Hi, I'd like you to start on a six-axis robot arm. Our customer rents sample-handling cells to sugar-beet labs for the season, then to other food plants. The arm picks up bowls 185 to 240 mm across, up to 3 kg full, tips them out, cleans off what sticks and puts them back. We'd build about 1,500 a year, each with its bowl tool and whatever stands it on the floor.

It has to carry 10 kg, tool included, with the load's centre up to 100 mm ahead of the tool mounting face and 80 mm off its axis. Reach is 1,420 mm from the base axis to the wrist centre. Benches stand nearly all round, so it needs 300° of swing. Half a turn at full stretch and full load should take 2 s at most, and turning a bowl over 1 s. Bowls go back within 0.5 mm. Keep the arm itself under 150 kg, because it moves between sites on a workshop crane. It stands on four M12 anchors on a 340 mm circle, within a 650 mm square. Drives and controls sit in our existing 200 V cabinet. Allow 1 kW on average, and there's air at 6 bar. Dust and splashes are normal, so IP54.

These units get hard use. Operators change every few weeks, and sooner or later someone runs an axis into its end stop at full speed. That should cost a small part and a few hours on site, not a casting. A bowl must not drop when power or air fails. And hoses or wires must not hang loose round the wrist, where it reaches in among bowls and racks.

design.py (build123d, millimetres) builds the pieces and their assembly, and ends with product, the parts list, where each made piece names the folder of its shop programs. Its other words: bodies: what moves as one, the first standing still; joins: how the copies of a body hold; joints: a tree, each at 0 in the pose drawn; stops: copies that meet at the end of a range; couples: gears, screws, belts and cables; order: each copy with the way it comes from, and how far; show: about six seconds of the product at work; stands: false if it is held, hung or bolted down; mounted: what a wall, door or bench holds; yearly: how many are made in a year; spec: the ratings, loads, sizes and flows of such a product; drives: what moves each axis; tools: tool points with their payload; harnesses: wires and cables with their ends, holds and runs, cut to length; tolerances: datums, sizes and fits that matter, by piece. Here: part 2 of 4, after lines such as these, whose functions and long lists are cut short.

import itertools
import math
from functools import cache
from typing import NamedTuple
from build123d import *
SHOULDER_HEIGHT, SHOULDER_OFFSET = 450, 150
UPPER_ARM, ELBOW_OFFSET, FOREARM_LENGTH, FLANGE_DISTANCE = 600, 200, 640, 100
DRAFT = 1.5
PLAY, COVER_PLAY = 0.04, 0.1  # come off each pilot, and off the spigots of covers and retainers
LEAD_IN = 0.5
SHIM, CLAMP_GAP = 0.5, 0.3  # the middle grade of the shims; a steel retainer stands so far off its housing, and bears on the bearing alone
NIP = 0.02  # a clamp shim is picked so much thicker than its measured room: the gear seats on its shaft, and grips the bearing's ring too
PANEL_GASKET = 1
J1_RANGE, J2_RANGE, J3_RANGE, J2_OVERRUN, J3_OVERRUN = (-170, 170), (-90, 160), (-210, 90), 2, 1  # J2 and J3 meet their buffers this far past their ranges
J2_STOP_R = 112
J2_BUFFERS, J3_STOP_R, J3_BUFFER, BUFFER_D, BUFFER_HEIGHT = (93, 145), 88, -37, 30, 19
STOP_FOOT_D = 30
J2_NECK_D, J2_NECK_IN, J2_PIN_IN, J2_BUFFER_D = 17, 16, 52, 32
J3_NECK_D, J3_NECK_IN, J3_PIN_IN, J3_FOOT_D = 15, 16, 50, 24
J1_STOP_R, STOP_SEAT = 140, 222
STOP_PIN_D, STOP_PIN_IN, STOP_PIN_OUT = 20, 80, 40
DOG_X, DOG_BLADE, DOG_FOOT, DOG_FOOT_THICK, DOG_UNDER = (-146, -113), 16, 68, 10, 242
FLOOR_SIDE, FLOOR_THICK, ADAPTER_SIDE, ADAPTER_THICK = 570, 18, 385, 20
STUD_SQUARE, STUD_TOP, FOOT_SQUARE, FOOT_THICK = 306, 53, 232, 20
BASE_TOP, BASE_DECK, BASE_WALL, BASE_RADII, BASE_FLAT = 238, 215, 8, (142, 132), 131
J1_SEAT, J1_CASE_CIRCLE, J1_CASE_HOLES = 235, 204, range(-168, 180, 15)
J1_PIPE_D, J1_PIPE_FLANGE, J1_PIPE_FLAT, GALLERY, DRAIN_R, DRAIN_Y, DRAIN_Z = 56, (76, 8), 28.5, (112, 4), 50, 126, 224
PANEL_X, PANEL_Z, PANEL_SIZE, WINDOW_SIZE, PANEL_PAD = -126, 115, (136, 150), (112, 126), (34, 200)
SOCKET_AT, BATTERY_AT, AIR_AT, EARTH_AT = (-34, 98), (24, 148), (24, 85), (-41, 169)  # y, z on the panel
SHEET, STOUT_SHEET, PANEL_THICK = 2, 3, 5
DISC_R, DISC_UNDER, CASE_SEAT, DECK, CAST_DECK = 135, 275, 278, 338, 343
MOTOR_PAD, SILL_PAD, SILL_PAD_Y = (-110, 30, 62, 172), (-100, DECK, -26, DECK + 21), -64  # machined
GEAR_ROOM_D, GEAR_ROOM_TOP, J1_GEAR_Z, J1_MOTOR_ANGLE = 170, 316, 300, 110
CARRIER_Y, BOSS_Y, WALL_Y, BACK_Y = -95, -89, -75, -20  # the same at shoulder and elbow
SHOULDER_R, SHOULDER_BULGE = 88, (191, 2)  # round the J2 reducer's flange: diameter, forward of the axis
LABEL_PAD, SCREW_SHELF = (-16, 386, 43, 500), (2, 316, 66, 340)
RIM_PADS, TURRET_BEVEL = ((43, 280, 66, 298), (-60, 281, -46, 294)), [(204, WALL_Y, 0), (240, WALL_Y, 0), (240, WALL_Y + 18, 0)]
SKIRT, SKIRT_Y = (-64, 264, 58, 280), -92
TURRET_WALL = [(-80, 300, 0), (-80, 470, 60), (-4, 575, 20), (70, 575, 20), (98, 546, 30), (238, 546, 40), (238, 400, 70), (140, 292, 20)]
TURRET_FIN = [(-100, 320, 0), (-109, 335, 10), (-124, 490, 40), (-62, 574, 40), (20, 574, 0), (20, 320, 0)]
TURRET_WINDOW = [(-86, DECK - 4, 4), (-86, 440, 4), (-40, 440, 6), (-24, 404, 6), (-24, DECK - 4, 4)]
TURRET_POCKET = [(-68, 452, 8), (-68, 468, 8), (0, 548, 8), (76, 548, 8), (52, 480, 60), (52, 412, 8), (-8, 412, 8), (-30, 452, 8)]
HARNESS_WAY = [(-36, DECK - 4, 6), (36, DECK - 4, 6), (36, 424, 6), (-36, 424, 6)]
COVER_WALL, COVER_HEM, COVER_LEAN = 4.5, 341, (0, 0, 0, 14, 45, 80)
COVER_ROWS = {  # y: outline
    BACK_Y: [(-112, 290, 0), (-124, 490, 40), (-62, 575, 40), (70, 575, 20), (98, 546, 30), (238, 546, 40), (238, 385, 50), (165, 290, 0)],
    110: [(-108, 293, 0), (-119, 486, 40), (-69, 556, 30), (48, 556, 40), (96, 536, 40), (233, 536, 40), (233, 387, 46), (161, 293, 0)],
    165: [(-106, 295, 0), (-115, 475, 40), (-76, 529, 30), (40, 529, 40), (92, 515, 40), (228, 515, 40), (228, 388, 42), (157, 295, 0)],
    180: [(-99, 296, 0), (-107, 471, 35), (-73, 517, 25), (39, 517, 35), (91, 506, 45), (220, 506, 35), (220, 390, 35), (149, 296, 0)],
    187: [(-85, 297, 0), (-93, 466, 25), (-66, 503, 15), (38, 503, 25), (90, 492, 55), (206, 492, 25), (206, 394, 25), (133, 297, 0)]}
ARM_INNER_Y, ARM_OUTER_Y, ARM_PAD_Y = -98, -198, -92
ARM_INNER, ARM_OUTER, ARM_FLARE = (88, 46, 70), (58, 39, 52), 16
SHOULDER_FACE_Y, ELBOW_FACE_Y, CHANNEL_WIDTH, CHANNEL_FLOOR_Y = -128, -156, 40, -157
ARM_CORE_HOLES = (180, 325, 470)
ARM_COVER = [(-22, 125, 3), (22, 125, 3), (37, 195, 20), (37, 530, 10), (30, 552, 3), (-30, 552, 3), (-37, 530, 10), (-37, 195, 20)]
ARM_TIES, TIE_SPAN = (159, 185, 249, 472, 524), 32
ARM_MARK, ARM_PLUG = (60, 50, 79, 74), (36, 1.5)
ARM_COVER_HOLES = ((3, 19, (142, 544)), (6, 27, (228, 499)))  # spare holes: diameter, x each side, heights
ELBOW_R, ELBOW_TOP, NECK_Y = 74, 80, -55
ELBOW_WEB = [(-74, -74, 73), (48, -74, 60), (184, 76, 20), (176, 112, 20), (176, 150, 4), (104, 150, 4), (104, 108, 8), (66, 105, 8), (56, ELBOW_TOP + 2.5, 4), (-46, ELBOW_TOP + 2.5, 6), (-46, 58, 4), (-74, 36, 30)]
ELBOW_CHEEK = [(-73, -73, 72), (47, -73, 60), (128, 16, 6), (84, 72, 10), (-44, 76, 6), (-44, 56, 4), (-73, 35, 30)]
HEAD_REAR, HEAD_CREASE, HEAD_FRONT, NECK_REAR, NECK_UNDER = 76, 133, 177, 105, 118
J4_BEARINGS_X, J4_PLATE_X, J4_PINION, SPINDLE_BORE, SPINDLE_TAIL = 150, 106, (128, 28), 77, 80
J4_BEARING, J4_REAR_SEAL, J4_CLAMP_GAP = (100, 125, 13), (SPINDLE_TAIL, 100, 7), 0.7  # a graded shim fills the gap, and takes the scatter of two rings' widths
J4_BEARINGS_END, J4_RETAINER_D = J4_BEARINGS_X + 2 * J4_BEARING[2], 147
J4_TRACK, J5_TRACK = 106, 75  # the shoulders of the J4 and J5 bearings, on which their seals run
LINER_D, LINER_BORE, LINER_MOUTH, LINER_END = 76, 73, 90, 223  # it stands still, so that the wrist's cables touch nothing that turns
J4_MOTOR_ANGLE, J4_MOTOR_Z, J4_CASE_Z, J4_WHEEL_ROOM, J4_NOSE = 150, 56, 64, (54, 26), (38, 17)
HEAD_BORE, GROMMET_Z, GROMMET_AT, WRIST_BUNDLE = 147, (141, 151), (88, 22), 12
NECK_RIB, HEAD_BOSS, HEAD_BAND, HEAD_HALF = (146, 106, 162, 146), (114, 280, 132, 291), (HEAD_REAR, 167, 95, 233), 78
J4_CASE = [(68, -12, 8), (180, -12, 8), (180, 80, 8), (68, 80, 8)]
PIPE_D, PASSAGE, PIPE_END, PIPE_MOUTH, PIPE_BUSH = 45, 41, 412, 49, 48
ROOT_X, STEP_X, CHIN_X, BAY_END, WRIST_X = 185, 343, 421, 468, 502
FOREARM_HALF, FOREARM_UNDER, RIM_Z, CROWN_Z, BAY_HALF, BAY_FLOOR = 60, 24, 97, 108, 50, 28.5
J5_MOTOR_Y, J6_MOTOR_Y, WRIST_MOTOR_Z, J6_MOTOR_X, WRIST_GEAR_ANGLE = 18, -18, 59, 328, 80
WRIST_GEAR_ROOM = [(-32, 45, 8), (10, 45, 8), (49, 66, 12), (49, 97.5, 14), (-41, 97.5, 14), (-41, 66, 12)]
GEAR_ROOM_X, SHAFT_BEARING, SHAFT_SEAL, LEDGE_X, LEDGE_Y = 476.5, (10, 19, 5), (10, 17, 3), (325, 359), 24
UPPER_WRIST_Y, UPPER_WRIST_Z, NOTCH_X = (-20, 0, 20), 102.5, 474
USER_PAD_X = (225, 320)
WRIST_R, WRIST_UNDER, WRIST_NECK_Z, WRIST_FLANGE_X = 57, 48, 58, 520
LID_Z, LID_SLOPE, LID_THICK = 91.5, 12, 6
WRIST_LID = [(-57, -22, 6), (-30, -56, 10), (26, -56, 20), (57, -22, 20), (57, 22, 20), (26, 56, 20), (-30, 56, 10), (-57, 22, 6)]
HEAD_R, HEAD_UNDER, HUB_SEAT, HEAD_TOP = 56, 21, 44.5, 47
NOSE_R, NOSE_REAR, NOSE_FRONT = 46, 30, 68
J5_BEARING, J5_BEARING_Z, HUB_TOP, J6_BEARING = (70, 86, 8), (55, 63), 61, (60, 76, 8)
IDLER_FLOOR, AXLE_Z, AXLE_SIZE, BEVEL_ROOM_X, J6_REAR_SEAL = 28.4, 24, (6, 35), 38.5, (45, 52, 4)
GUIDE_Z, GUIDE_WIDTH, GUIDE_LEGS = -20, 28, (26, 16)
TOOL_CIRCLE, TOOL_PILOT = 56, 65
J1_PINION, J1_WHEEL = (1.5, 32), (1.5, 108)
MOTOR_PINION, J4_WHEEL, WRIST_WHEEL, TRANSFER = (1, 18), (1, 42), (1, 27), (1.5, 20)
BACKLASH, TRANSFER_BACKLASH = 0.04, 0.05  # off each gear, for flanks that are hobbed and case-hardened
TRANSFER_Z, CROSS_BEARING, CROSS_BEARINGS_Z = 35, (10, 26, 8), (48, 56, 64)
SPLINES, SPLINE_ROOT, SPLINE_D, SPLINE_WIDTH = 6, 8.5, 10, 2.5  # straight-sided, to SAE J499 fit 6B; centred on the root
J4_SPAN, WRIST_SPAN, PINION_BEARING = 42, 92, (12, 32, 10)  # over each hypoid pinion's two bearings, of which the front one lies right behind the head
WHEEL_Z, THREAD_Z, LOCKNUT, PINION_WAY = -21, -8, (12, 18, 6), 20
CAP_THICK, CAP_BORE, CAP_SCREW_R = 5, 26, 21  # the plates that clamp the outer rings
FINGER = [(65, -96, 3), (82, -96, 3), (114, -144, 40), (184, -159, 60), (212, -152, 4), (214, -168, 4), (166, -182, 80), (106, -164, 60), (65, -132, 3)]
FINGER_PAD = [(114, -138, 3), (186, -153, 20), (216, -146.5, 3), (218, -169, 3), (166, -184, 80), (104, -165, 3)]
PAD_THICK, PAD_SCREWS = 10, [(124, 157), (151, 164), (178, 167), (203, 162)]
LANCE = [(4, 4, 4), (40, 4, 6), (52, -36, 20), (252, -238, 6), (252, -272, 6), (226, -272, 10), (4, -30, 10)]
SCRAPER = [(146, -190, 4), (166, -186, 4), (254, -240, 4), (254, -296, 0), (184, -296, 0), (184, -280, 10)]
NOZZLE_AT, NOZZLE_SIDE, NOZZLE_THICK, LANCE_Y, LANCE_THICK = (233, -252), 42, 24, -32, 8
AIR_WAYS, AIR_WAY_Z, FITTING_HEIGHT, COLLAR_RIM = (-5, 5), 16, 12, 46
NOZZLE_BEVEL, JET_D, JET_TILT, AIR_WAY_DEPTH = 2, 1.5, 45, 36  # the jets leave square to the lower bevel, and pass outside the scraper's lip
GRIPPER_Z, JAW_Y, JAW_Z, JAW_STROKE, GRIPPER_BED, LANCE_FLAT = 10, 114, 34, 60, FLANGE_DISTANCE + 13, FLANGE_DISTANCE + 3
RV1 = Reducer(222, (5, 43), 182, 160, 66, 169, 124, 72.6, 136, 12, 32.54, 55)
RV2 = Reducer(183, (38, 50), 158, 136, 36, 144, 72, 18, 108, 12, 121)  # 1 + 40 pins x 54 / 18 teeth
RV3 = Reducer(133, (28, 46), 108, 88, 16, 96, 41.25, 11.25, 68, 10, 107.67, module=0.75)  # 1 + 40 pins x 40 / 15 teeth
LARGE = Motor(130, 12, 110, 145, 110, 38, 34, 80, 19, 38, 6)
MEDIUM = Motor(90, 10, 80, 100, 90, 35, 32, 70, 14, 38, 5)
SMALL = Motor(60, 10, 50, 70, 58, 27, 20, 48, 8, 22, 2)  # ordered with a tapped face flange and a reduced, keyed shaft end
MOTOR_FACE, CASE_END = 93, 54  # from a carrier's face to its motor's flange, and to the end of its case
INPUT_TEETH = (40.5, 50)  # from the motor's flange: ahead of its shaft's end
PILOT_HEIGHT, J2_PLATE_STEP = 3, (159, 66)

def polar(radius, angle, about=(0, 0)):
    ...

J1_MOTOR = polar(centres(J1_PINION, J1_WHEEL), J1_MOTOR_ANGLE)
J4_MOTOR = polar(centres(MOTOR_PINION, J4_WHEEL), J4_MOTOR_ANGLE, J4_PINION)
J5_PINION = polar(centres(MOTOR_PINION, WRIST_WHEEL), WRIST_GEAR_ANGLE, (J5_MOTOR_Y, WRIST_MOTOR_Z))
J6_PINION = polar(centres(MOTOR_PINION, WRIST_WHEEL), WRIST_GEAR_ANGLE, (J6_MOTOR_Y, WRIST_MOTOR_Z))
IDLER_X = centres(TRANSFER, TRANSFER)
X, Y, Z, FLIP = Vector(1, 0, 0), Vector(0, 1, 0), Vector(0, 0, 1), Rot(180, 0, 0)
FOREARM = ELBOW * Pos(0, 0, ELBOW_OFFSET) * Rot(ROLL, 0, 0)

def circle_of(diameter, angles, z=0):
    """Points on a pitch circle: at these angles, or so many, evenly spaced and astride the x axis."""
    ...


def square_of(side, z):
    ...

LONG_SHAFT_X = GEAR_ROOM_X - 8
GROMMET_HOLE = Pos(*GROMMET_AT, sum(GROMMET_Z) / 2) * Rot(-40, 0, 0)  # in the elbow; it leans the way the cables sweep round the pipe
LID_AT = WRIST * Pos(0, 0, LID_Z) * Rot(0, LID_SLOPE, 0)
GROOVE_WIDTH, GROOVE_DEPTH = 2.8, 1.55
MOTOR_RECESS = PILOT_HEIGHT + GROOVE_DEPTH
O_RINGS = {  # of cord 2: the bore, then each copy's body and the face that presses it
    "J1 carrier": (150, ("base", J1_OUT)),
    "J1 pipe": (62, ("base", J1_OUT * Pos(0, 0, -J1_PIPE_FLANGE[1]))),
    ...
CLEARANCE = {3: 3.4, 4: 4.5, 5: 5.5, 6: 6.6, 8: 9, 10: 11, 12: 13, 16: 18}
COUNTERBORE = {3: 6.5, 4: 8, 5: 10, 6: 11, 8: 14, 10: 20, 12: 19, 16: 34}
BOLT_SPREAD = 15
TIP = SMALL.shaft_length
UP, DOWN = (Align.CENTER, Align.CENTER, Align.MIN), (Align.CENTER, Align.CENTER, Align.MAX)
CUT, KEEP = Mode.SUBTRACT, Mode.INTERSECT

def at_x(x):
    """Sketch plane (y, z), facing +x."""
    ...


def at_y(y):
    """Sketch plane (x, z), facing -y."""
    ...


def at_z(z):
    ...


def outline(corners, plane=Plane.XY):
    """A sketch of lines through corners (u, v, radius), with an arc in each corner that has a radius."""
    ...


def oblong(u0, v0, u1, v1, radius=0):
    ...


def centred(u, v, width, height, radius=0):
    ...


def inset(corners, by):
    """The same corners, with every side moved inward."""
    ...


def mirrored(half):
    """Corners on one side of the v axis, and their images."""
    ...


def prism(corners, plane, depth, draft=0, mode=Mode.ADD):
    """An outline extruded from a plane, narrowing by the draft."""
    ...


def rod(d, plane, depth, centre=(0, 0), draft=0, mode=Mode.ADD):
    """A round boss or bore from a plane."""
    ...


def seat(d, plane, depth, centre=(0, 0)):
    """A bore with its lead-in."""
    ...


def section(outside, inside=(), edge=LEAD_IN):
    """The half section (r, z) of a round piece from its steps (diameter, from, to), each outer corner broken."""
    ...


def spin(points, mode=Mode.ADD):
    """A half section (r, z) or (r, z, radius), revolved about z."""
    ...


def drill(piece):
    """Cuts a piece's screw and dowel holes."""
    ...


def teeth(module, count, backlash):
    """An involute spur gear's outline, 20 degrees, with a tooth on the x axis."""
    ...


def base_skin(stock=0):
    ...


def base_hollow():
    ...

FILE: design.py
def make_base():
    with BuildPart() as base:
        add(base_skin())
        add(base_hollow(), mode=CUT)
        seat(RV1.carrier, at_z(BASE_TOP), J1_SEAT - BASE_TOP)
        rod(GALLERY[0], at_z(J1_SEAT), -GALLERY[1], mode=CUT)
        seat(J1_PIPE_FLANGE[0], at_z(J1_SEAT - GALLERY[1]), GALLERY[1] - J1_PIPE_FLANGE[1])
        rod(J1_PIPE_D, at_z(BASE_DECK), 20, mode=CUT)
        o_ring_groove("J1 carrier", at_z(J1_SEAT))
        o_ring_groove("J1 pipe", at_z(J1_SEAT - J1_PIPE_FLANGE[1]))
        for x, y, z in square_of(FOOT_SQUARE, FOOT_THICK - 2):
            rod(COUNTERBORE[16], at_z(z), 2, (x, y), mode=CUT)
        rod(COUNTERBORE[16], at_z(STOP_SEAT), BASE_TOP - STOP_SEAT, (J1_STOP_R, 0), mode=CUT)
        drill("Base")
    return base.part


def o_ring_groove(ring, plane):
    bore = O_RINGS[ring][0]
    with BuildSketch(plane) as groove:
        Circle(bore / 2 + GROOVE_WIDTH)
        Circle(bore / 2, mode=CUT)
    extrude(groove.sketch, -GROOVE_DEPTH, mode=CUT)


@cache
def turret_casting():
    shoulder = (SHOULDER_OFFSET, SHOULDER_HEIGHT)
    with BuildPart() as turret:
        prism(TURRET_WALL, at_y(BACK_Y), BACK_Y - WALL_Y, DRAFT)
        fillet(turret.faces().sort_by(Axis.Y)[0].edges(), 6)
        prism(TURRET_BEVEL, at_z(SHOULDER_HEIGHT), 100, mode=CUT)
        rod(SHOULDER_BULGE[0], at_y(BACK_Y), BACK_Y - WALL_Y, (SHOULDER_OFFSET + SHOULDER_BULGE[1], SHOULDER_HEIGHT), DRAFT)
        prism(oblong(*LABEL_PAD, 4), at_y(WALL_Y), 2, 20)
        prism(TURRET_FIN, at_y(BACK_Y), 8, DRAFT)
        prism(TURRET_POCKET, at_y(BACK_Y), 40, 2, CUT)
        prism(HARNESS_WAY, at_y(BACK_Y), 16, 2, CUT)
        prism(inset(TURRET_WINDOW, -1.5), at_y(WALL_Y), WALL_Y - BACK_Y, DRAFT, CUT)
        rod(2 * SHOULDER_R - 4, at_y(WALL_Y + 7), WALL_Y + 7 - BOSS_Y, shoulder, DRAFT)
        spin([(0, DISC_UNDER - 3), (DISC_R, DISC_UNDER - 3), (DISC_R - 2, 308, 6), (116, 320, 10), (90, 323, 6), (80, DECK - 3, 6), (0, DECK - 1)])
        prism([(-140, DISC_UNDER + 0.5, 0), (0, DISC_UNDER - 2.5, 0), (140, DISC_UNDER + 0.5, 0), (140, 260, 0), (-140, 260, 0)], at_x(-140), 280, mode=CUT)
        prism(oblong(*SCREW_SHELF, 4), at_y(-140), -50, DRAFT, CUT)
        for depth in (-168, 36):
            prism([(-106, 283, 8), (58, 283, 8), (58, CAST_DECK, 0), (-106, CAST_DECK, 0)], at_y(0), depth, 1)  # seat of the J1 motor
        prism(oblong(-94, 306, -22, DECK + 3), at_y(BACK_Y), 61, 1)  # sill of the window
        with BuildPart() as lug:  # of the rear eye
            prism(oblong(-140, 304, -102, 336, 7), at_y(0), 88, DRAFT)
            fillet(lug.faces().sort_by(Axis.Y)[0].edges(), 4)
        with BuildPart():
            prism(oblong(*SKIRT), at_y(SKIRT_Y), DISC_R + SKIRT_Y, 1)
            rod(2 * DISC_R - 1, at_z(SKIRT[1]), SKIRT[3] - SKIRT[1], mode=KEEP)
        for pad in RIM_PADS:  # of the zero marks
            prism(oblong(*pad, 3), at_y(-110), 19, DRAFT)
        prism(oblong(-2, 550, 66, 575 - COVER_WALL, 4), at_y(BACK_Y), -26, DRAFT)  # ledge for the cover
        for way in (-1, 1):
            prism(oblong(DOG_X[0], CASE_SEAT - 5, -108, 308, 3), at_y(0), (DOG_FOOT / 2 + 8) * way, DRAFT)  # seat of the J1 stop's dog
    return turret.part


def reducer_seat(unit, centre):
    """The stepped bore that takes a solid reducer from the motor's side."""
    ledge = CARRIER_Y + unit.flange_z[0]
    rod(unit.flange + 1, at_y(ledge), ledge - BACK_Y, centre, mode=CUT)
    seat(unit.case, at_y(ledge), ledge - BOSS_Y, centre)


DOG_POCKET = oblong(DOG_X[0] - 12, -DOG_FOOT / 2 - COVER_PLAY, -96, DOG_FOOT / 2 + COVER_PLAY, 11)


def make_turret():
    with BuildPart() as turret:
        add(turret_casting())
        reducer_seat(RV2, (SHOULDER_OFFSET, SHOULDER_HEIGHT))
        prism(oblong(*MOTOR_PAD), at_z(DECK), 10, mode=CUT)
        prism(oblong(*SILL_PAD, 6.5), at_y(SILL_PAD_Y), 20, mode=CUT)
        rod(RV1.flange + 2, at_z(CASE_SEAT), SKIRT[1] - CASE_SEAT, mode=CUT)
        prism(DOG_POCKET, at_z(CASE_SEAT), -10, mode=CUT)
        seat(RV1.case, at_z(CASE_SEAT), J1_GEAR_Z - CASE_SEAT)
        rod(GEAR_ROOM_D, at_z(J1_GEAR_Z), GEAR_ROOM_TOP - J1_GEAR_Z, mode=CUT)
        o_ring_groove("J1 case", -at_z(CASE_SEAT))
        seat(85, at_z(GEAR_ROOM_TOP), 10)
        rod(78, at_z(GEAR_ROOM_TOP), 12, mode=CUT)
        rod(70, at_z(GEAR_ROOM_TOP), 19, mode=CUT)
        rod(60, at_z(GEAR_ROOM_TOP), 30, mode=CUT)
        seat(LARGE.pilot, at_z(DECK), -MOTOR_RECESS, J1_MOTOR)
        rod(56, at_z(DECK), -49, J1_MOTOR, mode=CUT)
        drill("Turret")
    return turret.part


def cover_dome(less=0):
    rows = {BACK_Y: COVER_ROWS[BACK_Y], 10: inset(COVER_ROWS[BACK_Y], (10 - BACK_Y) * math.tan(math.radians(DRAFT))), **COVER_ROWS}
    with BuildPart() as dome:
        walls = [polar(less, lean) for lean in COVER_LEAN]
        loft([outline(inset(corners, across), at_y(y - back)) for (y, corners), (across, back) in zip(rows.items(), walls)], ruled=True)
    return dome.part


@cache
def motor_cover_casting():
    with BuildPart() as cover:
        add(cover_dome())
        add(cover_dome(COVER_WALL), mode=CUT)
        prism([(-30, 280, 0), (200, 280, 0), (200, COVER_HEM, 0), (-30, COVER_HEM + 13, 0)], at_x(-130), 380, mode=CUT)
    return cover.part


def make_motor_cover():
    with BuildPart() as cover:
        add(motor_cover_casting())
        drill("Motor cover")
    return cover.part


def arm_outline(sizes, y):
    """Two hubs and a waist, joined by flares."""
    lower, waist, upper = sizes
    a, d = polar(lower, ARM_FLARE), polar(upper, -ARM_FLARE, (0, UPPER_ARM))
    slope = math.tan(math.radians(ARM_FLARE))
    flank = [a, (waist, a[1] + (a[0] - waist) / slope), (waist, d[1] - (d[0] - waist) / slope), d]
    with BuildSketch() as sketch:
        with BuildLine():
            for way in (-1, 1):
                FilletPolyline([(way * u, v) for u, v in flank], radius=200)
            ThreePointArc(a, (0, -lower), (-a[0], a[1]))
            ThreePointArc(d, (0, UPPER_ARM + upper), (-d[0], d[1]))
        make_face()
    return at_y(y) * sketch.sketch.face()


def dog(z, radius, buffer, first, second):
    """A sector about the arm's hub at z, whose flanks touch a buffer that stands at either of these angles."""
    beside = math.degrees(math.asin(buffer / 2 / radius))
    a, b = first + beside, second - beside
    return [(*polar(radius + r, -angle, (0, z)), 3) for r, angle in ((-7, a), (10, a), (10, b), (-7, b))]


J2_DOG = dog(0, J2_STOP_R, J2_BUFFER_D, J2_BUFFERS[1] - J2_RANGE[0] + J2_OVERRUN, J2_BUFFERS[0] - J2_RANGE[1] - J2_OVERRUN)
J3_DOG = dog(UPPER_ARM, J3_STOP_R, BUFFER_D, J3_BUFFER + J3_RANGE[1] + J3_OVERRUN, J3_BUFFER + J3_RANGE[0] - J3_OVERRUN)


@cache
def arm_skin():
    side = [(-90, -100, 0), (-90, 700, 0), (ELBOW_FACE_Y, 700, 0), (ELBOW_FACE_Y, 584, 20), (ARM_OUTER_Y, 534, 30),
            (ARM_OUTER_Y, 196, 50), (SHOULDER_FACE_Y, 40, 100), (SHOULDER_FACE_Y, -100, 0)]
    with BuildPart() as arm:
        loft([arm_outline(ARM_INNER, ARM_INNER_Y), arm_outline(ARM_OUTER, ARM_OUTER_Y - 1)], ruled=True)
        prism(side, at_x(-100), 200, mode=KEEP)
        fillet([e for e in arm.edges() if e.bounding_box().max.Y < ARM_INNER_Y - 10], 7)
        prism(oblong(-CHANNEL_WIDTH / 2 - 1.2, 60, CHANNEL_WIDTH / 2 + 1.2, 600, 8), at_y(ARM_OUTER_Y - 1), ARM_OUTER_Y - 1 - CHANNEL_FLOOR_Y, DRAFT, CUT)
        prism(oblong(*ARM_MARK, 3), at_y(ARM_INNER_Y), 22, DRAFT)  # pad of the zero mark
        rod(22, at_y(SHOULDER_FACE_Y - 1), -1 - ARM_PLUG[1], (ARM_PLUG[0], 0), 20, CUT)
        for z, radius, stop in ((0, ARM_INNER[0], J2_DOG), (UPPER_ARM, ARM_INNER[2], J3_DOG)):
            rod(2 * radius - 6, at_y(ARM_INNER_Y), ARM_INNER_Y - ARM_PAD_Y, (0, z), 5)
            prism(stop, at_y(ARM_INNER_Y), -19, 2)
    return arm.part


def arm_core(prints=0):
    """The box section's hollow, with three holes in the inner wall."""
    with BuildPart() as core:
        prism(oblong(-35, 128, 35, 520, 14), at_y(ARM_INNER_Y - 9), 41, 4)
        fillet(core.faces().filter_by(Axis.Y).edges(), 5)
        for z in ARM_CORE_HOLES:
            rod(40, at_y(ARM_INNER_Y - 9), -9 - prints, (0, z), 3)
    return core.part


def make_upper_arm():
    with BuildPart() as arm:
        add(arm_skin())
        add(arm_core(), mode=CUT)
        for joint, unit, z in (("J2", RV2, 0), ("J3", RV3, UPPER_ARM)):
            seat(unit.carrier, at_y(ARM_PAD_Y), ARM_PAD_Y - CARRIER_Y, (0, z))
            o_ring_groove(f"{joint} carrier", Plane((0, CARRIER_Y, z), z_dir=Y))
        drill("Upper arm")
    return arm.part


def head_outline(half=HEAD_HALF, top=88, flat=36):
    """The elbow head's eight sides about the J4 axis, with draft from the mould's parting."""
    side = [(54, -60, 5), (half, -flat, 8), (half, flat, 8), (33, top, 8)]
    return [(BACK_Y, -61.5, 0), *side, (BACK_Y, top + 1, 0), *mirrored(side)[len(side):]]


@cache
def elbow_casting():
    on_axis = Pos(0, 0, ELBOW_OFFSET)
    with BuildPart() as elbow:
        loft([on_axis * outline(head_outline(), at_x(HEAD_REAR)), on_axis * outline(head_outline(), at_x(HEAD_CREASE)),
              on_axis * outline(head_outline(74, 74, 33), at_x(HEAD_FRONT))], ruled=True)
        neck = [(NECK_REAR + 0.7, NECK_Y + 2, 0), (HEAD_FRONT, NECK_Y + 2, 0), (HEAD_FRONT, 72, 0), (NECK_REAR + 2, 72, 0), (NECK_REAR, BACK_Y, 0)]
        prism(neck, at_z(NECK_UNDER), 52)
        prism(ELBOW_WEB, at_y(BACK_Y), BACK_Y - NECK_Y, DRAFT)
        with BuildPart() as cheek:
            prism(ELBOW_CHEEK, at_y(NECK_Y), NECK_Y - WALL_Y, DRAFT)
            fillet(cheek.faces().sort_by(Axis.Y)[0].edges(), 1.4)
        rod(2 * ELBOW_R - 6, at_y(WALL_Y), WALL_Y - BOSS_Y, draft=DRAFT)
        prism(oblong(*NECK_RIB, 3), at_y(NECK_Y + 4), 9, 10)
        for way in (-1, 1):
            prism(oblong(*HEAD_BAND, 2), at_y(way * (HEAD_HALF - 1)), -2 * way, 10)
        for depth in (-24, 12):
            prism(oblong(*HEAD_BOSS, 2), at_y(BACK_Y), depth, DRAFT)
    return elbow.part


def make_elbow_housing():
    axis = (0, ELBOW_OFFSET)
    with BuildPart() as elbow:
        add(elbow_casting())
        reducer_seat(RV3, (0, 0))
        prism(oblong(-70, ELBOW_TOP, BOX_PLAN[1][0] + 6, ELBOW_TOP + 12.2, 6), at_y(BACK_Y), BACK_Y - NECK_Y, mode=CUT)  # seat of the terminal box
        rod(HEAD_BORE, at_x(HEAD_REAR), J4_PLATE_X - HEAD_REAR, axis, mode=CUT)
        seat(126, at_x(J4_PLATE_X), J4_BEARINGS_X - 4 - J4_PLATE_X, axis)
        rod(118, at_x(J4_BEARINGS_X), -4, axis, mode=CUT)
        seat(J4_BEARING[1], at_x(HEAD_FRONT), J4_BEARINGS_X - SHIM - HEAD_FRONT, axis)
        rod(J4_NOSE[0] + 1, at_z(NECK_UNDER), J4_NOSE[1] + 0.5, J4_PINION, mode=CUT)
        rod(PINION_WAY, at_z(NECK_UNDER), 36, J4_PINION, mode=CUT)
        drill("Elbow housing")
    return elbow.part


def flank(z, less=0):
    """Half the forearm's width at a height: it leans in from its widest line."""
    return FOREARM_HALF - less - abs(z - FOREARM_UNDER) * math.tan(math.radians(1))


def crown(bottom, less=0, top=CROWN_Z):
    """The forearm's section from a height up to its roof."""
    return mirrored([(flank(bottom, less), bottom, 0), (flank(101, less), min(101, top - 1), 3), (20, top, 40)])


def keel(bottom, less=0):
    """The forearm's section below its widest line."""
    return mirrored([(30 - less / 2, bottom + less, 8), (flank(bottom + 28, less), bottom + 28 + less / 2, 8), (flank(FOREARM_UNDER, less), FOREARM_UNDER, 0)])


@cache
def forearm_bay(stock=0):
    """The trough for the wrist motors, the pipe and the wires' slack."""
    with BuildPart() as bay:
        prism(oblong(219, -BAY_HALF, BAY_END + 2, BAY_HALF, 4), at_z(CROWN_Z + 1), -160, 1)
        floor = [mirrored([(26, z, 6), (52, z + 26, 0), (52, 120, 0)]) for z in (-46, -25)]
        loft([outline(floor[0], at_x(210)), outline(floor[1], at_x(480))], mode=KEEP)
        prism(oblong(400, -70, 490, 70), at_z(-60), BAY_FLOOR + 60, 2, CUT)
        for way in (-1, 1):
            prism(oblong(LEDGE_X[0], way * LEDGE_Y, LEDGE_X[1], way * 66, 6), at_z(-60), BAY_FLOOR + stock + 60, 1, CUT)
        prism(oblong(BAY_END, -60, 480, 60), at_z(0), 120, mode=CUT)
    return bay.part


@cache
def forearm_skin():
    with BuildPart() as forearm:
        prism(crown(FOREARM_UNDER), at_x(ROOT_X), STEP_X - ROOT_X)
        prism(crown(FOREARM_UNDER, 1), at_x(STEP_X), WRIST_X - STEP_X)
        loft([outline(keel(-55), at_x(ROOT_X)), outline(keel(-43), at_x(STEP_X))])
        loft([outline(keel(-43, 1), at_x(STEP_X)), outline(keel(-37, 1), at_x(CHIN_X))])
        pad = [(-flank(z, less), z, 0) for z, less in ((7, 2), (9, -1), (FOREARM_UNDER, -1), (63, -1), (65, 2))]
        prism(pad, at_x(USER_PAD_X[0]), USER_PAD_X[1] - USER_PAD_X[0])
        prism([(CHIN_X - 1, FOREARM_UNDER, 0), (CHIN_X - 10, -45, 0), (440, -45, 0), (440, FOREARM_UNDER, 0)], at_y(70), 140, mode=CUT)
        prism([(180, 66, 0), (212, RIM_Z, 0), (BAY_END, RIM_Z, 0), (BAY_END, 120, 0), (180, 120, 0)], at_y(70), 140, mode=CUT)
    return forearm.part


NOTCHES = [oblong(BAY_END - 7, y - 7.5, NOTCH_X, y + 7.5, 3) for y in UPPER_WRIST_Y]


def make_forearm():
    with BuildPart() as forearm:
        add(forearm_skin())
        add(forearm_bay(), mode=CUT)
        rod(SPINDLE_BORE, at_x(ROOT_X), 40, mode=CUT)
        seat(SPINDLE_TAIL, at_x(ROOT_X), 3.5)
        rod(PIPE_BUSH, at_x(PIPE_END), -17, mode=CUT)
        rod(PIPE_D + 1, at_x(PIPE_END), 13, mode=CUT)
        prism(WRIST_GEAR_ROOM, at_x(WRIST_X), GEAR_ROOM_X - WRIST_X, mode=CUT)
        rod(SMALL.pilot - 6, at_x(WRIST_X), BAY_END - WRIST_X, (J5_MOTOR_Y, WRIST_MOTOR_Z), mode=CUT)
        rod(SMALL.pilot, at_x(BAY_END), MOTOR_RECESS, (J5_MOTOR_Y, WRIST_MOTOR_Z), mode=CUT)
        rod(SHAFT_BEARING[1], at_x(GEAR_ROOM_X), -SHAFT_BEARING[2], (J6_MOTOR_Y, WRIST_MOTOR_Z), mode=CUT)
        rod(SHAFT_SEAL[1], at_x(GEAR_ROOM_X), BAY_END - GEAR_ROOM_X, (J6_MOTOR_Y, WRIST_MOTOR_Z), mode=CUT)
        for notch in NOTCHES:
            prism(notch, at_z(RIM_Z), CROWN_Z - RIM_Z, mode=CUT)
        drill("Forearm")
    return forearm.part

@cache
def forearm_cover_skin(stock=0):
    with BuildPart() as cover:
        loft([outline(crown(RIM_Z - stock, 0.5, top), at_x(x)) for x, top in ((212, 102), (300, CROWN_Z), (BAY_END, CROWN_Z))], ruled=True)
        prism([(212.6, 93, 0), (213, 99, 0), (224, 110, 0), (BAY_END - 1.2, 110, 0), (BAY_END - 0.4, 93, 0)], at_y(70), 140, mode=KEEP)
    return cover.part


def forearm_cover_casting(stock=0):
    with BuildPart() as cover:
        add(forearm_cover_skin(stock))
        prism(oblong(310, -BAY_HALF, BAY_END - 12, BAY_HALF, 6), at_z(93), 7.2, 20, CUT)
        prism(oblong(315, -34, BAY_END - 17, 34, 6), at_z(100), 2.5, 45, CUT)
    return cover.part


def make_forearm_cover():
    with BuildPart() as cover:
        add(forearm_cover_casting())
        drill("Forearm cover")
    return cover.part


LID_PLANE = Plane(FOREARM.inverse() * LID_AT)


@cache
def wrist_casting():
    tip = FOREARM_LENGTH + WRIST_R + 1
    plan = [(x, y, r) for y, x, r in mirrored([(-WRIST_R - 1, WRIST_X - 5, 0), (-WRIST_R - 1, tip - 31, 20), (-23, tip, 20)])]
    with BuildPart() as wrist:
        prism(plan, at_z(WRIST_NECK_Z), 52, 1)
        prism(mirrored([(62, WRIST_NECK_Z, 0), (62, 92, 0), (52, 102, 8), (20, CROWN_Z, 40)]), at_x(WRIST_X), 220, mode=KEEP)
        prism(centred(0, 0, 300, 140), LID_PLANE, 40, mode=CUT)
        rod(2 * WRIST_R, at_z(WRIST_NECK_Z), WRIST_UNDER - WRIST_NECK_Z, (FOREARM_LENGTH, 0), 1)
        prism(mirrored([(WRIST_R, FOREARM_UNDER + 2, 4), (WRIST_R + 1, WRIST_NECK_Z, 0)]), at_x(WRIST_X), WRIST_FLANGE_X - WRIST_X)
    return wrist.part


def make_wrist_housing():
    axis = (FOREARM_LENGTH, 0)
    with BuildPart() as wrist:
        add(wrist_casting())
        seat(104, at_z(WRIST_UNDER), 7 + CLAMP_GAP, axis)
        seat(J5_BEARING[1], at_z(WRIST_UNDER + 7 + CLAMP_GAP), 8 + SHIM - CLAMP_GAP, axis)
        rod(81, at_z(WRIST_UNDER), 20, axis, mode=CUT)
        rod(88, at_z(WRIST_UNDER + 18), 50, axis, mode=CUT)
        for centre in (J5_PINION, J6_PINION):
            seat(PINION_BEARING[1], at_x(WRIST_X), WRIST_SPAN, centre)
            rod(PINION_WAY, at_x(WRIST_X), 112, centre, mode=CUT)
        drill("Wrist housing")
    return wrist.part


@cache
def head_casting():
    with BuildPart() as head:
        rod(2 * HEAD_R, at_z(HEAD_UNDER), HEAD_TOP - HEAD_UNDER)
        fillet(head.edges().sort_by(Axis.Z)[0], 16)
        with BuildPart() as nose:
            rod(2 * NOSE_R, at_x(NOSE_REAR), NOSE_FRONT - NOSE_REAR)
            fillet(nose.edges().sort_by(Axis.X)[0], 10)
    return head.part


TRANSFER_ROOM, TRANSFER_DEPTH = oblong(-18, -18, IDLER_X + 18, 18, 17.5), 13.5


def make_wrist_head():
    with BuildPart() as head:
        add(head_casting())
        seat(100, at_z(HEAD_TOP), HUB_SEAT - HEAD_TOP)
        prism(TRANSFER_ROOM, at_z(HUB_SEAT), -TRANSFER_DEPTH, mode=CUT)
        rod(26, at_z(HUB_SEAT), IDLER_FLOOR - HUB_SEAT, (IDLER_X, 0), mode=CUT)
        seat(J6_BEARING[1], at_x(NOSE_FRONT), -9 - SHIM)
        rod(72, at_x(NOSE_FRONT), BEVEL_ROOM_X - NOSE_FRONT, mode=CUT)
        seat(J6_REAR_SEAL[1], at_x(BEVEL_ROOM_X), -J6_REAR_SEAL[2])
        rod(PASSAGE, at_x(NOSE_FRONT), NOSE_REAR - NOSE_FRONT, mode=CUT)
        drill("Wrist head")
    return head.part


# ---- Turned pieces: outside and inside steps (diameter, from, to), but for the flange and the rims
def motor_plate(unit, motor, room, step=None):
    z0, ledge, recess = unit.flange_z[1], CASE_END + GROOVE_DEPTH, MOTOR_FACE - MOTOR_RECESS
    outside = [(unit.flange, z0, step[1]), (*step, MOTOR_FACE)] if step else [(unit.flange, z0, MOTOR_FACE)]
    return outside, [(unit.case, z0, ledge), (unit.case - 6, ledge, room), (motor.pilot - 20, room, recess), (motor.pilot, recess, MOTOR_FACE)]


def spacer(bore, outside, span):
    length = span - 2 * PINION_BEARING[2]
    return [(outside, 0, length)], [(bore, 0, length)]


J4_SHOULDER, J5_SHOULDER, J6_SHOULDER = [ring + SHIM - NIP for ring in (J4_BEARINGS_END, J5_BEARING_Z[1], NOSE_FRONT - 1)]  # each behind its clamp shim
TURNED = {
    "J1 cable pipe": ([(J1_PIPE_FLANGE[0] - PLAY, -J1_PIPE_FLANGE[1], 0), (J1_PIPE_D, 0, 110)], [(52, -J1_PIPE_FLANGE[1], 110)], 0.7),
    "J2 motor plate": motor_plate(RV2, LARGE, 58, J2_PLATE_STEP),
    "J3 motor plate": motor_plate(RV3, MEDIUM, 76),
    "J4 spindle": ([(SPINDLE_TAIL, J4_PLATE_X + 3, J4_BEARINGS_X), (J4_BEARING[0], J4_BEARINGS_X, J4_SHOULDER), (J4_TRACK, J4_SHOULDER, ROOT_X), (SPINDLE_TAIL - PLAY, ROOT_X, ROOT_X + 3)],
                   [(SPINDLE_BORE, J4_PLATE_X + 3, ROOT_X + 3)]),
    "J4 retainer": ([(J4_BEARING[1] - COVER_PLAY, J4_BEARINGS_END, HEAD_FRONT + J4_CLAMP_GAP), (J4_RETAINER_D, HEAD_FRONT + J4_CLAMP_GAP, ROOT_X - 1)], [(117, J4_BEARINGS_END, 178), (120, 178, ROOT_X - 1)]),
    "J4 seal plate": ([(146, J4_PLATE_X - 4, J4_PLATE_X), (126 - COVER_PLAY, J4_PLATE_X, J4_PLATE_X + 8)],
                      [(LINER_MOUTH, J4_PLATE_X - 4, J4_PLATE_X - 2), (J4_REAR_SEAL[1], J4_PLATE_X - 2, J4_PLATE_X + 8)]),
    "Pipe collar": ([(PIPE_MOUTH, HEAD_REAR - 5, HEAD_REAR), (68, HEAD_REAR, HEAD_REAR + 8), (53, HEAD_REAR + 8, HEAD_REAR + 16)],  # its mouth keeps the hoses off the cover's edge
                    [(PASSAGE, HEAD_REAR - 5, HEAD_REAR), (PIPE_D + 0.15, HEAD_REAR, HEAD_REAR + 16)], 1.5),
    "J4 pipe": ([(PIPE_D, HEAD_REAR, PIPE_END)], [(PASSAGE, HEAD_REAR, PIPE_END)], 0.7),
    "J5 retainer": ([(104 - COVER_PLAY, WRIST_UNDER, WRIST_UNDER + 7)], [(85, WRIST_UNDER, WRIST_UNDER + 5), (81, WRIST_UNDER + 5, WRIST_UNDER + 7)]),
    "J5 hub": ([(100 - PLAY, HUB_SEAT, HUB_SEAT + 3), (J5_TRACK, HUB_SEAT + 3, J5_BEARING_Z[0]), (J5_BEARING[0], J5_BEARING_Z[0], HUB_TOP), (32, HUB_TOP, 63.5)],
               [(20, HUB_SEAT, CROSS_BEARINGS_Z[0] - SHIM), (CROSS_BEARING[1], CROSS_BEARINGS_Z[0] - SHIM, 63.5)]),
    "J6 retainer": ([(J6_BEARING[1] - PLAY, NOSE_FRONT - 1, NOSE_FRONT + CLAMP_GAP), (2 * NOSE_R, NOSE_FRONT + CLAMP_GAP, 92)], [(70, NOSE_FRONT - 1, 88), (73, 88, 92)]),
    "Tool flange": ([(J6_BEARING[0], NOSE_FRONT - 7, J6_SHOULDER), (TOOL_PILOT, J6_SHOULDER, FLANGE_DISTANCE)], [(PASSAGE, NOSE_FRONT - 7, FLANGE_DISTANCE)]),
    "Tool adapter": ([(72, FLANGE_DISTANCE - 4, FLANGE_DISTANCE + 48)],
                     [(TOOL_PILOT + PLAY, FLANGE_DISTANCE - 4, FLANGE_DISTANCE), (COLLAR_RIM + 0.6, FLANGE_DISTANCE, FLANGE_DISTANCE + 2.2), (PASSAGE, FLANGE_DISTANCE + 2.2, FLANGE_DISTANCE + 48)]),
    "Short inner spacer": spacer(12.2, 17, J4_SPAN),
    "Short outer spacer": spacer(27, 31.8, J4_SPAN),
    "Long inner spacer": spacer(12.2, 17, WRIST_SPAN),
    "Long outer spacer": spacer(27, 31.8, WRIST_SPAN),
}


RELIEF_WIDTH, RELIEF_DEPTH = 1, 0.2
RELIEFS = {  # for the wheel's corner, where a ground journal meets its shoulder: diameter, from
    "J4 spindle": [(SPINDLE_TAIL, J4_BEARINGS_X - RELIEF_WIDTH), (J4_BEARING[0], J4_SHOULDER - RELIEF_WIDTH)],
    "J5 hub": [(J5_TRACK, HUB_SEAT + 3), (J5_BEARING[0], J5_BEARING_Z[0])],
    "Tool flange": [(J6_BEARING[0], J6_SHOULDER - RELIEF_WIDTH)]}


def turned(piece):
    with BuildPart() as part:
        spin(section(*TURNED[piece]))
        for d, z in RELIEFS.get(piece, ()):
            spin(oblong(d / 2 - RELIEF_DEPTH, z, d, z + RELIEF_WIDTH), CUT)
        drill(piece)
    return part.part


def stop_pin(foot_d, under, shoulder, neck_d, root, top):
    """The half section of a stop pin: its foot, and its neck with a radius at the root."""
    foot, neck = foot_d / 2, neck_d / 2
    return [(0, under), (foot - 1, under), (foot, under + 1), (foot, shoulder - LEAD_IN), (foot - LEAD_IN, shoulder), (neck, shoulder, root), (neck, top - 1), (neck - 1, top), (0, top)]


STOP_PINS = {"J1 stop pin": (STOP_FOOT_D - PLAY, -STOP_PIN_IN, -3, STOP_PIN_D, 3, STOP_PIN_OUT),  # a slip fit, which leaves no hoop stress in the grey iron
             "J2 stop pin": (STOP_FOOT_D + 0.05, -J2_PIN_IN, -J2_NECK_IN, J2_NECK_D, 3, BUFFER_HEIGHT),
             "J3 stop pin": (J3_FOOT_D + 0.05, -J3_PIN_IN, -J3_NECK_IN, J3_NECK_D, 3, BUFFER_HEIGHT)}


def make_j1_stop_pin():
    with BuildPart() as pin:
        spin(stop_pin(*STOP_PINS["J1 stop pin"]))
        drill("J1 stop pin")
    return pin.part


def make_j2_stop_pin():
    with BuildPart() as pin:
        spin(stop_pin(*STOP_PINS["J2 stop pin"]))
    return pin.part


def make_j3_stop_pin():
    with BuildPart() as pin:
        spin(stop_pin(*STOP_PINS["J3 stop pin"]))
        drill("J3 stop pin")
    return pin.part


# The liner is pressed into the seal plate, and its rim is shut in behind the seal
LINER = [(LINER_BORE / 2, J4_PLATE_X - 4, 6), *section([(LINER_MOUTH + 0.1, J4_PLATE_X - 4, J4_PLATE_X - 2), (J4_REAR_SEAL[1] - 0.4, J4_PLATE_X - 2, J4_PLATE_X + 1),
                                                       (LINER_D, J4_PLATE_X + 1, LINER_END)], edge=0)[:-2], (LINER_BORE / 2, LINER_END, 1)]


def make_j4_cable_liner():
    with BuildPart() as liner:
        spin(LINER)
    return liner.part


def make_j1_cable_pipe():
    with BuildPart() as pipe:
        add(turned("J1 cable pipe"))
        prism(oblong(-40, J1_PIPE_FLAT, 40, 40), at_z(0), -GALLERY[1], mode=CUT)
    return pipe.part


def make_j2_motor_plate():
    return turned("J2 motor plate")


def make_j3_motor_plate():
    return turned("J3 motor plate")


def make_j4_spindle():
    return turned("J4 spindle")


def make_j4_retainer():
    return turned("J4 retainer")


def make_j4_seal_plate():
    return turned("J4 seal plate")


def make_pipe_collar():
    return turned("Pipe collar")


def make_j5_retainer():
    return turned("J5 retainer")


def make_j5_hub():
    return turned("J5 hub")


def make_j6_retainer():
    return turned("J6 retainer")


def make_tool_flange():
    return turned("Tool flange")


def make_short_inner_spacer():
    return turned("Short inner spacer")


def make_short_outer_spacer():
    return turned("Short outer spacer")


def make_long_inner_spacer():
    return turned("Long inner spacer")


def make_long_outer_spacer():
    return turned("Long outer spacer")


def make_tool_adapter():
    with BuildPart() as adapter:
        add(turned("Tool adapter"))
        prism(oblong(-40, GRIPPER_Z, 40, 40), at_z(GRIPPER_BED), 40, mode=CUT)  # bed of the gripper
        prism(oblong(-40, -40, LANCE_Y, 40), at_z(LANCE_FLAT), 50, mode=CUT)  # flat for the lance
    return adapter.part


def make_j4_pipe():
    return turned("J4 pipe")


COUPLING_Z, COUPLING_D, COUPLING_LENGTH = J6_MOTOR_X + 10 - LONG_SHAFT_X, 26, 25
LONG_SHAFT = [(8 - 0.01, COUPLING_Z + 13, COUPLING_Z + COUPLING_LENGTH), (10, COUPLING_Z + COUPLING_LENGTH, 8), (8 - 0.01, 8, TIP)]
LONG_SHAFT_KEYS, WHEEL_KEY_Z = (15, COUPLING_Z + 19), (WHEEL_Z + THREAD_Z) / 2
KEY = (2, 10, 2.8)  # DIN 6885, in an 8 mm shaft: width, length, floor of the seat


def key_seat(z):
    """The slot for a key, about z, on the +x side of a shaft."""
    width, length, floor = KEY
    with BuildSketch(at_x(floor)) as slot:
        with Locations((0, z)):
            SlotOverall(length, width, rotation=90)
    return slot.sketch


def make_j6_drive_shaft():
    with BuildPart() as shaft:
        spin(section(LONG_SHAFT, edge=0.3))
        for z in LONG_SHAFT_KEYS:
            extrude(key_seat(z), 3, mode=CUT)
        drill("J6 drive shaft")
    return shaft.part


class Gear(NamedTuple):
    """A spur gear: teeth from z = 0, then its hub."""
    teeth: tuple
    width: float
    hub: float
    length: float
    bore: float
    key: float
    key_top: float
    backlash: float = BACKLASH
    keyways: int = 1


GEARS = {
    "J1 centre gear": Gear(J1_WHEEL, 13, 90, 14, 68, 6, 37),
    "J1 pinion": Gear(J1_PINION, 15, 32, 30, LARGE.shaft, LARGE.key, 12.3),
    "Motor pinion": Gear(MOTOR_PINION, 10, 13, 14, 8, 2, 5),
    "J4 wheel": Gear(J4_WHEEL, 9, 13, THREAD_Z - WHEEL_Z, 8, 2, 5),
    "Wrist wheel": Gear(WRIST_WHEEL, 9, 13, THREAD_Z - WHEEL_Z, 8, 2, 5),
    "Transfer gear": Gear(TRANSFER, 9, 15.5, CROSS_BEARINGS_Z[0] - TRANSFER_Z, SPLINE_ROOT, SPLINE_WIDTH, SPLINE_D / 2, TRANSFER_BACKLASH, SPLINES),
    "Idler gear": Gear(TRANSFER, 7.5, 20, 8, 12, 3, 7.4, TRANSFER_BACKLASH),
}


def gear_blank(gear):
    module, count = gear.teeth
    return [(module * (count + 2), 0, gear.width), (gear.hub, gear.width, gear.length)], [(gear.bore, 0, gear.length)]


def spur(piece):
    gear = GEARS[piece]
    with BuildPart() as part:
        extrude(teeth(*gear.teeth, gear.backlash), gear.width, dir=Z)
        rod(gear.hub, at_z(0), gear.length)
        rod(gear.bore, at_z(0), gear.length, mode=CUT)
        for z, way in ((0, 1), (gear.length, -1)):
            rod(gear.bore + 0.6, at_z(z), 0.3 * way, draft=45, mode=CUT)
        with PolarLocations(gear.key_top / 2, gear.keyways):
            Box(gear.key_top, gear.key, gear.length, align=UP, mode=CUT)
    return part.part


def make_j1_centre_gear():
    return spur("J1 centre gear")


def make_j1_pinion():
    return spur("J1 pinion")


def make_motor_pinion():
    return spur("Motor pinion")


def make_j4_wheel():
    return spur("J4 wheel")


def make_wrist_wheel():
    return spur("Wrist wheel")


def make_transfer_gear():
    return spur("Transfer gear")


def make_idler_gear():
    return spur("Idler gear")


# ---- Milled pieces
DOG_SECTION = mirrored([(DOG_BLADE / 2, DOG_UNDER, 2), (DOG_BLADE / 2, CASE_SEAT - DOG_FOOT_THICK, 5.5), (DOG_FOOT / 2, CASE_SEAT - DOG_FOOT_THICK, 2), (DOG_FOOT / 2, CASE_SEAT, 1)])


def make_j1_dog():
    with BuildPart() as block:
        prism(DOG_SECTION, at_x(DOG_X[0]), DOG_X[1] - DOG_X[0])
        drill("J1 dog")
    return block.part


def make_j4_gear_case():
    with BuildPart() as case:
        prism(J4_CASE, at_z(J4_CASE_Z), NECK_UNDER - J4_CASE_Z)
        rod(J4_NOSE[0], at_z(NECK_UNDER), J4_NOSE[1], J4_PINION)
        rod(J4_WHEEL_ROOM[0], at_z(J4_CASE_Z), J4_WHEEL_ROOM[1], J4_PINION, mode=CUT)
        rod(26, at_z(J4_CASE_Z), 20, J4_MOTOR, mode=CUT)
        seat(PINION_BEARING[1], at_z(J4_CASE_Z + J4_WHEEL_ROOM[1]), J4_SPAN, J4_PINION)
        rod(PINION_WAY, at_z(NECK_UNDER), J4_NOSE[1], J4_PINION, mode=CUT)
        drill("J4 gear case")
    return case.part


def make_j4_motor_plate():
    with BuildPart() as plate:
        prism(J4_CASE, at_z(J4_MOTOR_Z), J4_CASE_Z - J4_MOTOR_Z)
        seat(SMALL.pilot, at_z(J4_MOTOR_Z), MOTOR_RECESS, J4_MOTOR)
        rod(SMALL.pilot - 6, at_z(J4_MOTOR_Z), J4_CASE_Z - J4_MOTOR_Z, J4_MOTOR, mode=CUT)
        drill("J4 motor plate")
    return plate.part


BRACKET_THICK = 8
BRACKET_WALL = [(-48, 90.5, 3), (14, 90.5, 3), (14, BAY_FLOOR + BRACKET_THICK, 7), (48, BAY_FLOOR + BRACKET_THICK, 1), (48, BAY_FLOOR, 1), (-48, BAY_FLOOR, 1)]


def make_j6_motor_bracket():
    with BuildPart() as bracket:
        prism(BRACKET_WALL, at_x(J6_MOTOR_X), 25)
        prism(oblong(J6_MOTOR_X + BRACKET_THICK, -50, J6_MOTOR_X + 30, 50), at_z(BAY_FLOOR + BRACKET_THICK), 60, mode=CUT)
        seat(SMALL.pilot, at_x(J6_MOTOR_X), 25, (J6_MOTOR_Y, WRIST_MOTOR_Z))
        drill("J6 motor bracket")
    return bracket.part


def make_wrist_cover():
    with BuildPart() as cover:
        prism(WRIST_LID, at_z(0), LID_THICK)
        chamfer(cover.edges().group_by(Axis.Z)[-1], 1)
        drill("Wrist cover")
    return cover.part


def make_nozzle():
    with BuildPart() as nozzle:
        prism(centred(*NOZZLE_AT, NOZZLE_SIDE, NOZZLE_SIDE, 8), at_z(0), NOZZLE_THICK)
        chamfer(nozzle.edges().group_by(Axis.Z)[-1], NOZZLE_BEVEL)
        drill("Nozzle")
    return nozzle.part


# ---- Plate and sheet
def flat_piece(piece, corners, thick, windows=(), holes=()):
    with BuildPart() as plate:
        prism(corners, at_z(0), thick)
        for window in windows:
            prism(window, at_z(0), thick, mode=CUT)
        for d, centre in holes:
            rod(d, at_z(0), thick, centre, mode=CUT)
        drill(piece)
    return plate.part


def make_floor_plate():
    return flat_piece("Floor plate", centred(0, 0, FLOOR_SIDE, FLOOR_SIDE, 3), FLOOR_THICK)


def make_adapter_plate():
    return flat_piece("Adapter plate", centred(0, 0, ADAPTER_SIDE, ADAPTER_SIDE, 5), ADAPTER_THICK)


def make_connector_panel():
    return flat_piece("Connector panel", centred(0, PANEL_Z, *PANEL_SIZE, 4), PANEL_THICK,
                      [centred(*SOCKET_AT, 35, 90, 3), centred(*BATTERY_AT, 58.5, 54.5, 9)])


def make_arm_cable_cover():
    ties = [(5, (way * TIE_SPAN / 2, z)) for z in ARM_TIES for way in (-1, 1)]
    return flat_piece("Arm cable cover", ARM_COVER, SHEET, holes=ties + [(d, (way * x, z)) for d, x, heights in ARM_COVER_HOLES for z in heights for way in (-1, 1)])


def make_elbow_rear_cover():
    return flat_piece("Elbow rear cover", head_outline(), SHEET, holes=[(PIPE_MOUTH + 0.4, (0, 0))])


GASKET = (centred(0, PANEL_Z, *PANEL_SIZE, 4), PANEL_GASKET, [centred(0, PANEL_Z, *WINDOW_SIZE, 9)])  # outline, thickness, windows


def make_panel_gasket():
    return flat_piece("Panel gasket", *GASKET)


def make_j4_bearing_cap():
    return flat_piece("J4 bearing cap", circle_of(76, 3, 12), CAP_THICK, holes=[(CAP_BORE, (0, 0))])


def make_wrist_bearing_cap():
    plan = centred(0, 0, 2 * (J5_MOTOR_Y + CAP_SCREW_R) + 9, 31, 15)
    return flat_piece("Wrist bearing cap", plan, CAP_THICK, holes=[(CAP_BORE, (y, 0)) for y in (J5_MOTOR_Y, J6_MOTOR_Y)])


def make_head_grommet():
    """Closes the underside of the elbow head's rear bore round the wrist motors' cables."""
    with BuildPart() as grommet:
        rod(HEAD_BORE, at_x(HEAD_REAR), J4_PLATE_X - 4 - HEAD_REAR, (0, ELBOW_OFFSET))
        prism(oblong(0, -49, HEAD_FRONT, 49), at_z(GROMMET_Z[0]), GROMMET_Z[1] - GROMMET_Z[0], mode=KEEP)
        with Locations(GROMMET_HOLE):
            Cylinder(WRIST_BUNDLE / 2, 30, mode=CUT)
    return grommet.part


def make_finger():
    return flat_piece("Finger", FINGER, 6)


def make_finger_pad():
    return flat_piece("Finger pad", FINGER_PAD, PAD_THICK)


def make_lance():
    return flat_piece("Lance", LANCE, LANCE_THICK)


def angle_section(u, v, leg_u, leg_v, thick):
    """Sheet bent square, with its outer corner at (u, v) and legs of these signed lengths."""
    du, dv = math.copysign(thick, leg_u), math.copysign(thick, leg_v)
    return [(u, v, 2 * thick), (u + leg_u, v, 0), (u + leg_u, v + dv, 0), (u + du, v + dv, thick), (u + du, v + leg_v, 0), (u, v + leg_v, 0)]


SADDLE_WIDTH, SADDLE_FOOT, SADDLE_LEG, SADDLE_TIE = 44, 26, 74, 52
SADDLE_HOLES = [polar(TIE_SPAN / 2, a, (0, SADDLE_TIE)) for a in range(0, 360, 90)]  # for a tie either way
GUARD_X, GUARD_Y, GUARD_Z, GUARD_EAR = (70, 137), (-16, 80 + STOUT_SHEET), (-60, 52), 112
SCRAPER_LIP = 30


def make_cable_saddle():
    with BuildPart() as saddle:
        prism(angle_section(0, 0, SADDLE_FOOT, SADDLE_LEG, STOUT_SHEET), at_x(-SADDLE_WIDTH / 2), SADDLE_WIDTH)
        for centre in SADDLE_HOLES:
            rod(5, at_y(0), -STOUT_SHEET, centre, mode=CUT)
        drill("Cable saddle")
    return saddle.part


def make_conduit_guide():
    with BuildPart() as guide:
        prism(angle_section(0, 0, GUIDE_LEGS[1], GUIDE_LEGS[0], SHEET), at_x(-GUIDE_WIDTH / 2), GUIDE_WIDTH)
        drill("Conduit guide")
    return guide.part


def make_j4_motor_guard():
    (x0, x1), (y0, y1), t = GUARD_X, GUARD_Y, STOUT_SHEET
    channel = [(x0, y0, 0), (x1, y0, 2 * t), (x1, y1, 2 * t), (x0, y1, 0), (x0, y1 - t, 0), (x1 - t, y1 - t, t), (x1 - t, y0 + t, t), (x0, y0 + t, 0)]
    with BuildPart() as guard:
        prism(channel, at_z(GUARD_Z[0]), GUARD_Z[1] - GUARD_Z[0])
        prism(oblong(x0, GUARD_Z[1], x1 - 9, GUARD_EAR), at_y(y1), t)
        drill("J4 motor guard")
    return guard.part


def make_scraper():
    (x1, y, _), (x0, _, _) = SCRAPER[3:5]
    with BuildPart() as scraper:
        prism(SCRAPER, at_z(0), SHEET)
        prism(angle_section(y - 6, 0, 6, SCRAPER_LIP, SHEET), at_x(x0), x1 - x0)
        drill("Scraper")
    return scraper.part


# ---- Bought units: reducers. Cranks and discs stand still in their carrier
PIN_COUNT, PIN_D, THROW = 40, 4, 0.8


def crank_d(unit):
    return round(unit.carrier / 8)


def carrier_posts(unit, more=0):
    with BuildSketch() as posts:
        for a in (60, 180, 300):
            SlotArc(Edge.make_three_point_arc(*[polar(unit.bolts / 2, a + b) for b in (-BOLT_SPREAD, 0, BOLT_SPREAD)]), unit.bolt + 4 + 2 * more)
    return posts.sketch


def make_pin_ring(joint, unit):
    (z0, z1), case = unit.flange_z, unit.case - PLAY
    outside = [step for step in ((case, 5, z0), (unit.flange, z0, z1), (case, z1, CASE_END)) if step[1] < step[2]]
    with BuildPart() as ring:
        spin(section(outside, [(unit.carrier + 14, 5, 16.5), (unit.pins, 16.5, 35.5), (unit.carrier + 14, 35.5, CASE_END)]))
        with Locations(at_z(17)), PolarLocations(unit.pins / 2, PIN_COUNT, 4.5):
            Cylinder(PIN_D / 2, 18, align=UP)
        drill(f"{joint} pin ring")
    return ring.part


def make_carrier(joint, unit):
    with BuildPart() as carrier:
        spin(section([(unit.carrier - PLAY, 0, 16)]))
        spin(section([(unit.carrier - PLAY, 36, 52)]))
        extrude(Pos(0, 0, 16) * carrier_posts(unit), 20, dir=Z)
        rod(unit.bore, at_z(0), 52, mode=CUT)
        if unit is RV1:
            seat(85, at_z(52), -10)
            rod(78, at_z(52), -12, mode=CUT)
        with PolarLocations(unit.cranks / 2, 3):
            Cylinder(crank_d(unit) / 2, 52, align=UP, mode=CUT)
        for x, y, z in circle_of(unit.cranks, (0, 120, 240), unit.gear_z - 0.3):
            rod(unit.cranks - unit.sun + 2 * unit.module + 0.6, at_z(z), 10, (x, y), mode=CUT)
        drill(f"{joint} carrier")
    return carrier.part


def make_cycloid_disc(unit, way):
    radius = (unit.pins - PIN_D) / 2 - THROW - 0.2
    with BuildPart() as disc:
        with BuildSketch():
            with Locations((way * THROW, 0)):
                Circle(radius)
                with PolarLocations(radius + 1.4, PIN_COUNT - 1):
                    Circle(2.8, mode=CUT)
                with PolarLocations(unit.cranks / 2, 3):
                    Circle(crank_d(unit) / 2 + 3, mode=CUT)
            Circle(unit.bore / 2 + 2, mode=CUT)
            add(carrier_posts(unit, THROW), mode=CUT)
        extrude(amount=9)
    return disc.part


def flutes(radius, count, z0, z1, module=1):
    with Locations(at_z(z0)), PolarLocations(radius, count):
        Box(2.4 * module, 1.6 * module, z1 - z0, align=UP, mode=CUT)


def make_crank(unit):
    wheel, span = unit.cranks - unit.sun, (unit.gear_z, unit.gear_z + 8)
    with BuildPart() as crank:
        spin(section([(crank_d(unit), 3, unit.gear_z), (wheel - 0.6, *span)], edge=0))
        for way, z in ((1, 17), (-1, 26)):
            rod(crank_d(unit) + 6, at_z(z), 9, (way * THROW, 0))
        flutes(wheel / 2, 30 if unit is RV1 else round(wheel / unit.module), *span, unit.module)
    return crank.part


def make_sun():
    with BuildPart() as sun:
        spin(section([(65, J1_SEAT + 42, J1_SEAT + 52), (RV1.sun, J1_SEAT + 52, J1_GEAR_Z), (68.04, J1_GEAR_Z, GEAR_ROOM_TOP), (65, GEAR_ROOM_TOP, GEAR_ROOM_TOP + 10)],
                     [(58, J1_SEAT + 42, GEAR_ROOM_TOP + 10)]))
        flutes(RV1.sun / 2, 48, J1_SEAT + 54, J1_SEAT + 63.5)
        prism(oblong(32, -3, 36.8, 3), at_z(J1_GEAR_Z), 13)
    return sun.part


def key_top(motor):
    return motor.shaft / 2 + 0.4 * motor.key


def make_input_gear(unit, motor):
    with BuildPart() as gear:
        screw = CLEARANCE[6 if motor is LARGE else 5]
        spin(section([(motor.shaft + 11, 9, INPUT_TEETH[0]), (unit.sun, *INPUT_TEETH)], [(motor.shaft, 9, motor.shaft_length), (screw, motor.shaft_length, INPUT_TEETH[1])], 0.3))
        prism(oblong(0, -motor.key / 2, key_top(motor) + 0.2, motor.key / 2), at_z(9), motor.shaft_length - 10, mode=CUT)
        flutes(unit.sun / 2, round(unit.sun / unit.module), *INPUT_TEETH, unit.module)
    return gear.part


# ---- Bought units: servo motors
POWER_PLUGS = {LARGE: ("Mega-Fit 2x3", 18.4, 13, 11), MEDIUM: ("Mini-Fit 2x3", 13.8, 9.6, 9), SMALL: ("Micro-Fit 2x3", 9.9, 6.9, 6)}
ENCODER_PLUG = ("Micro-Fit 2x4", 12.9, 6.9, 6)
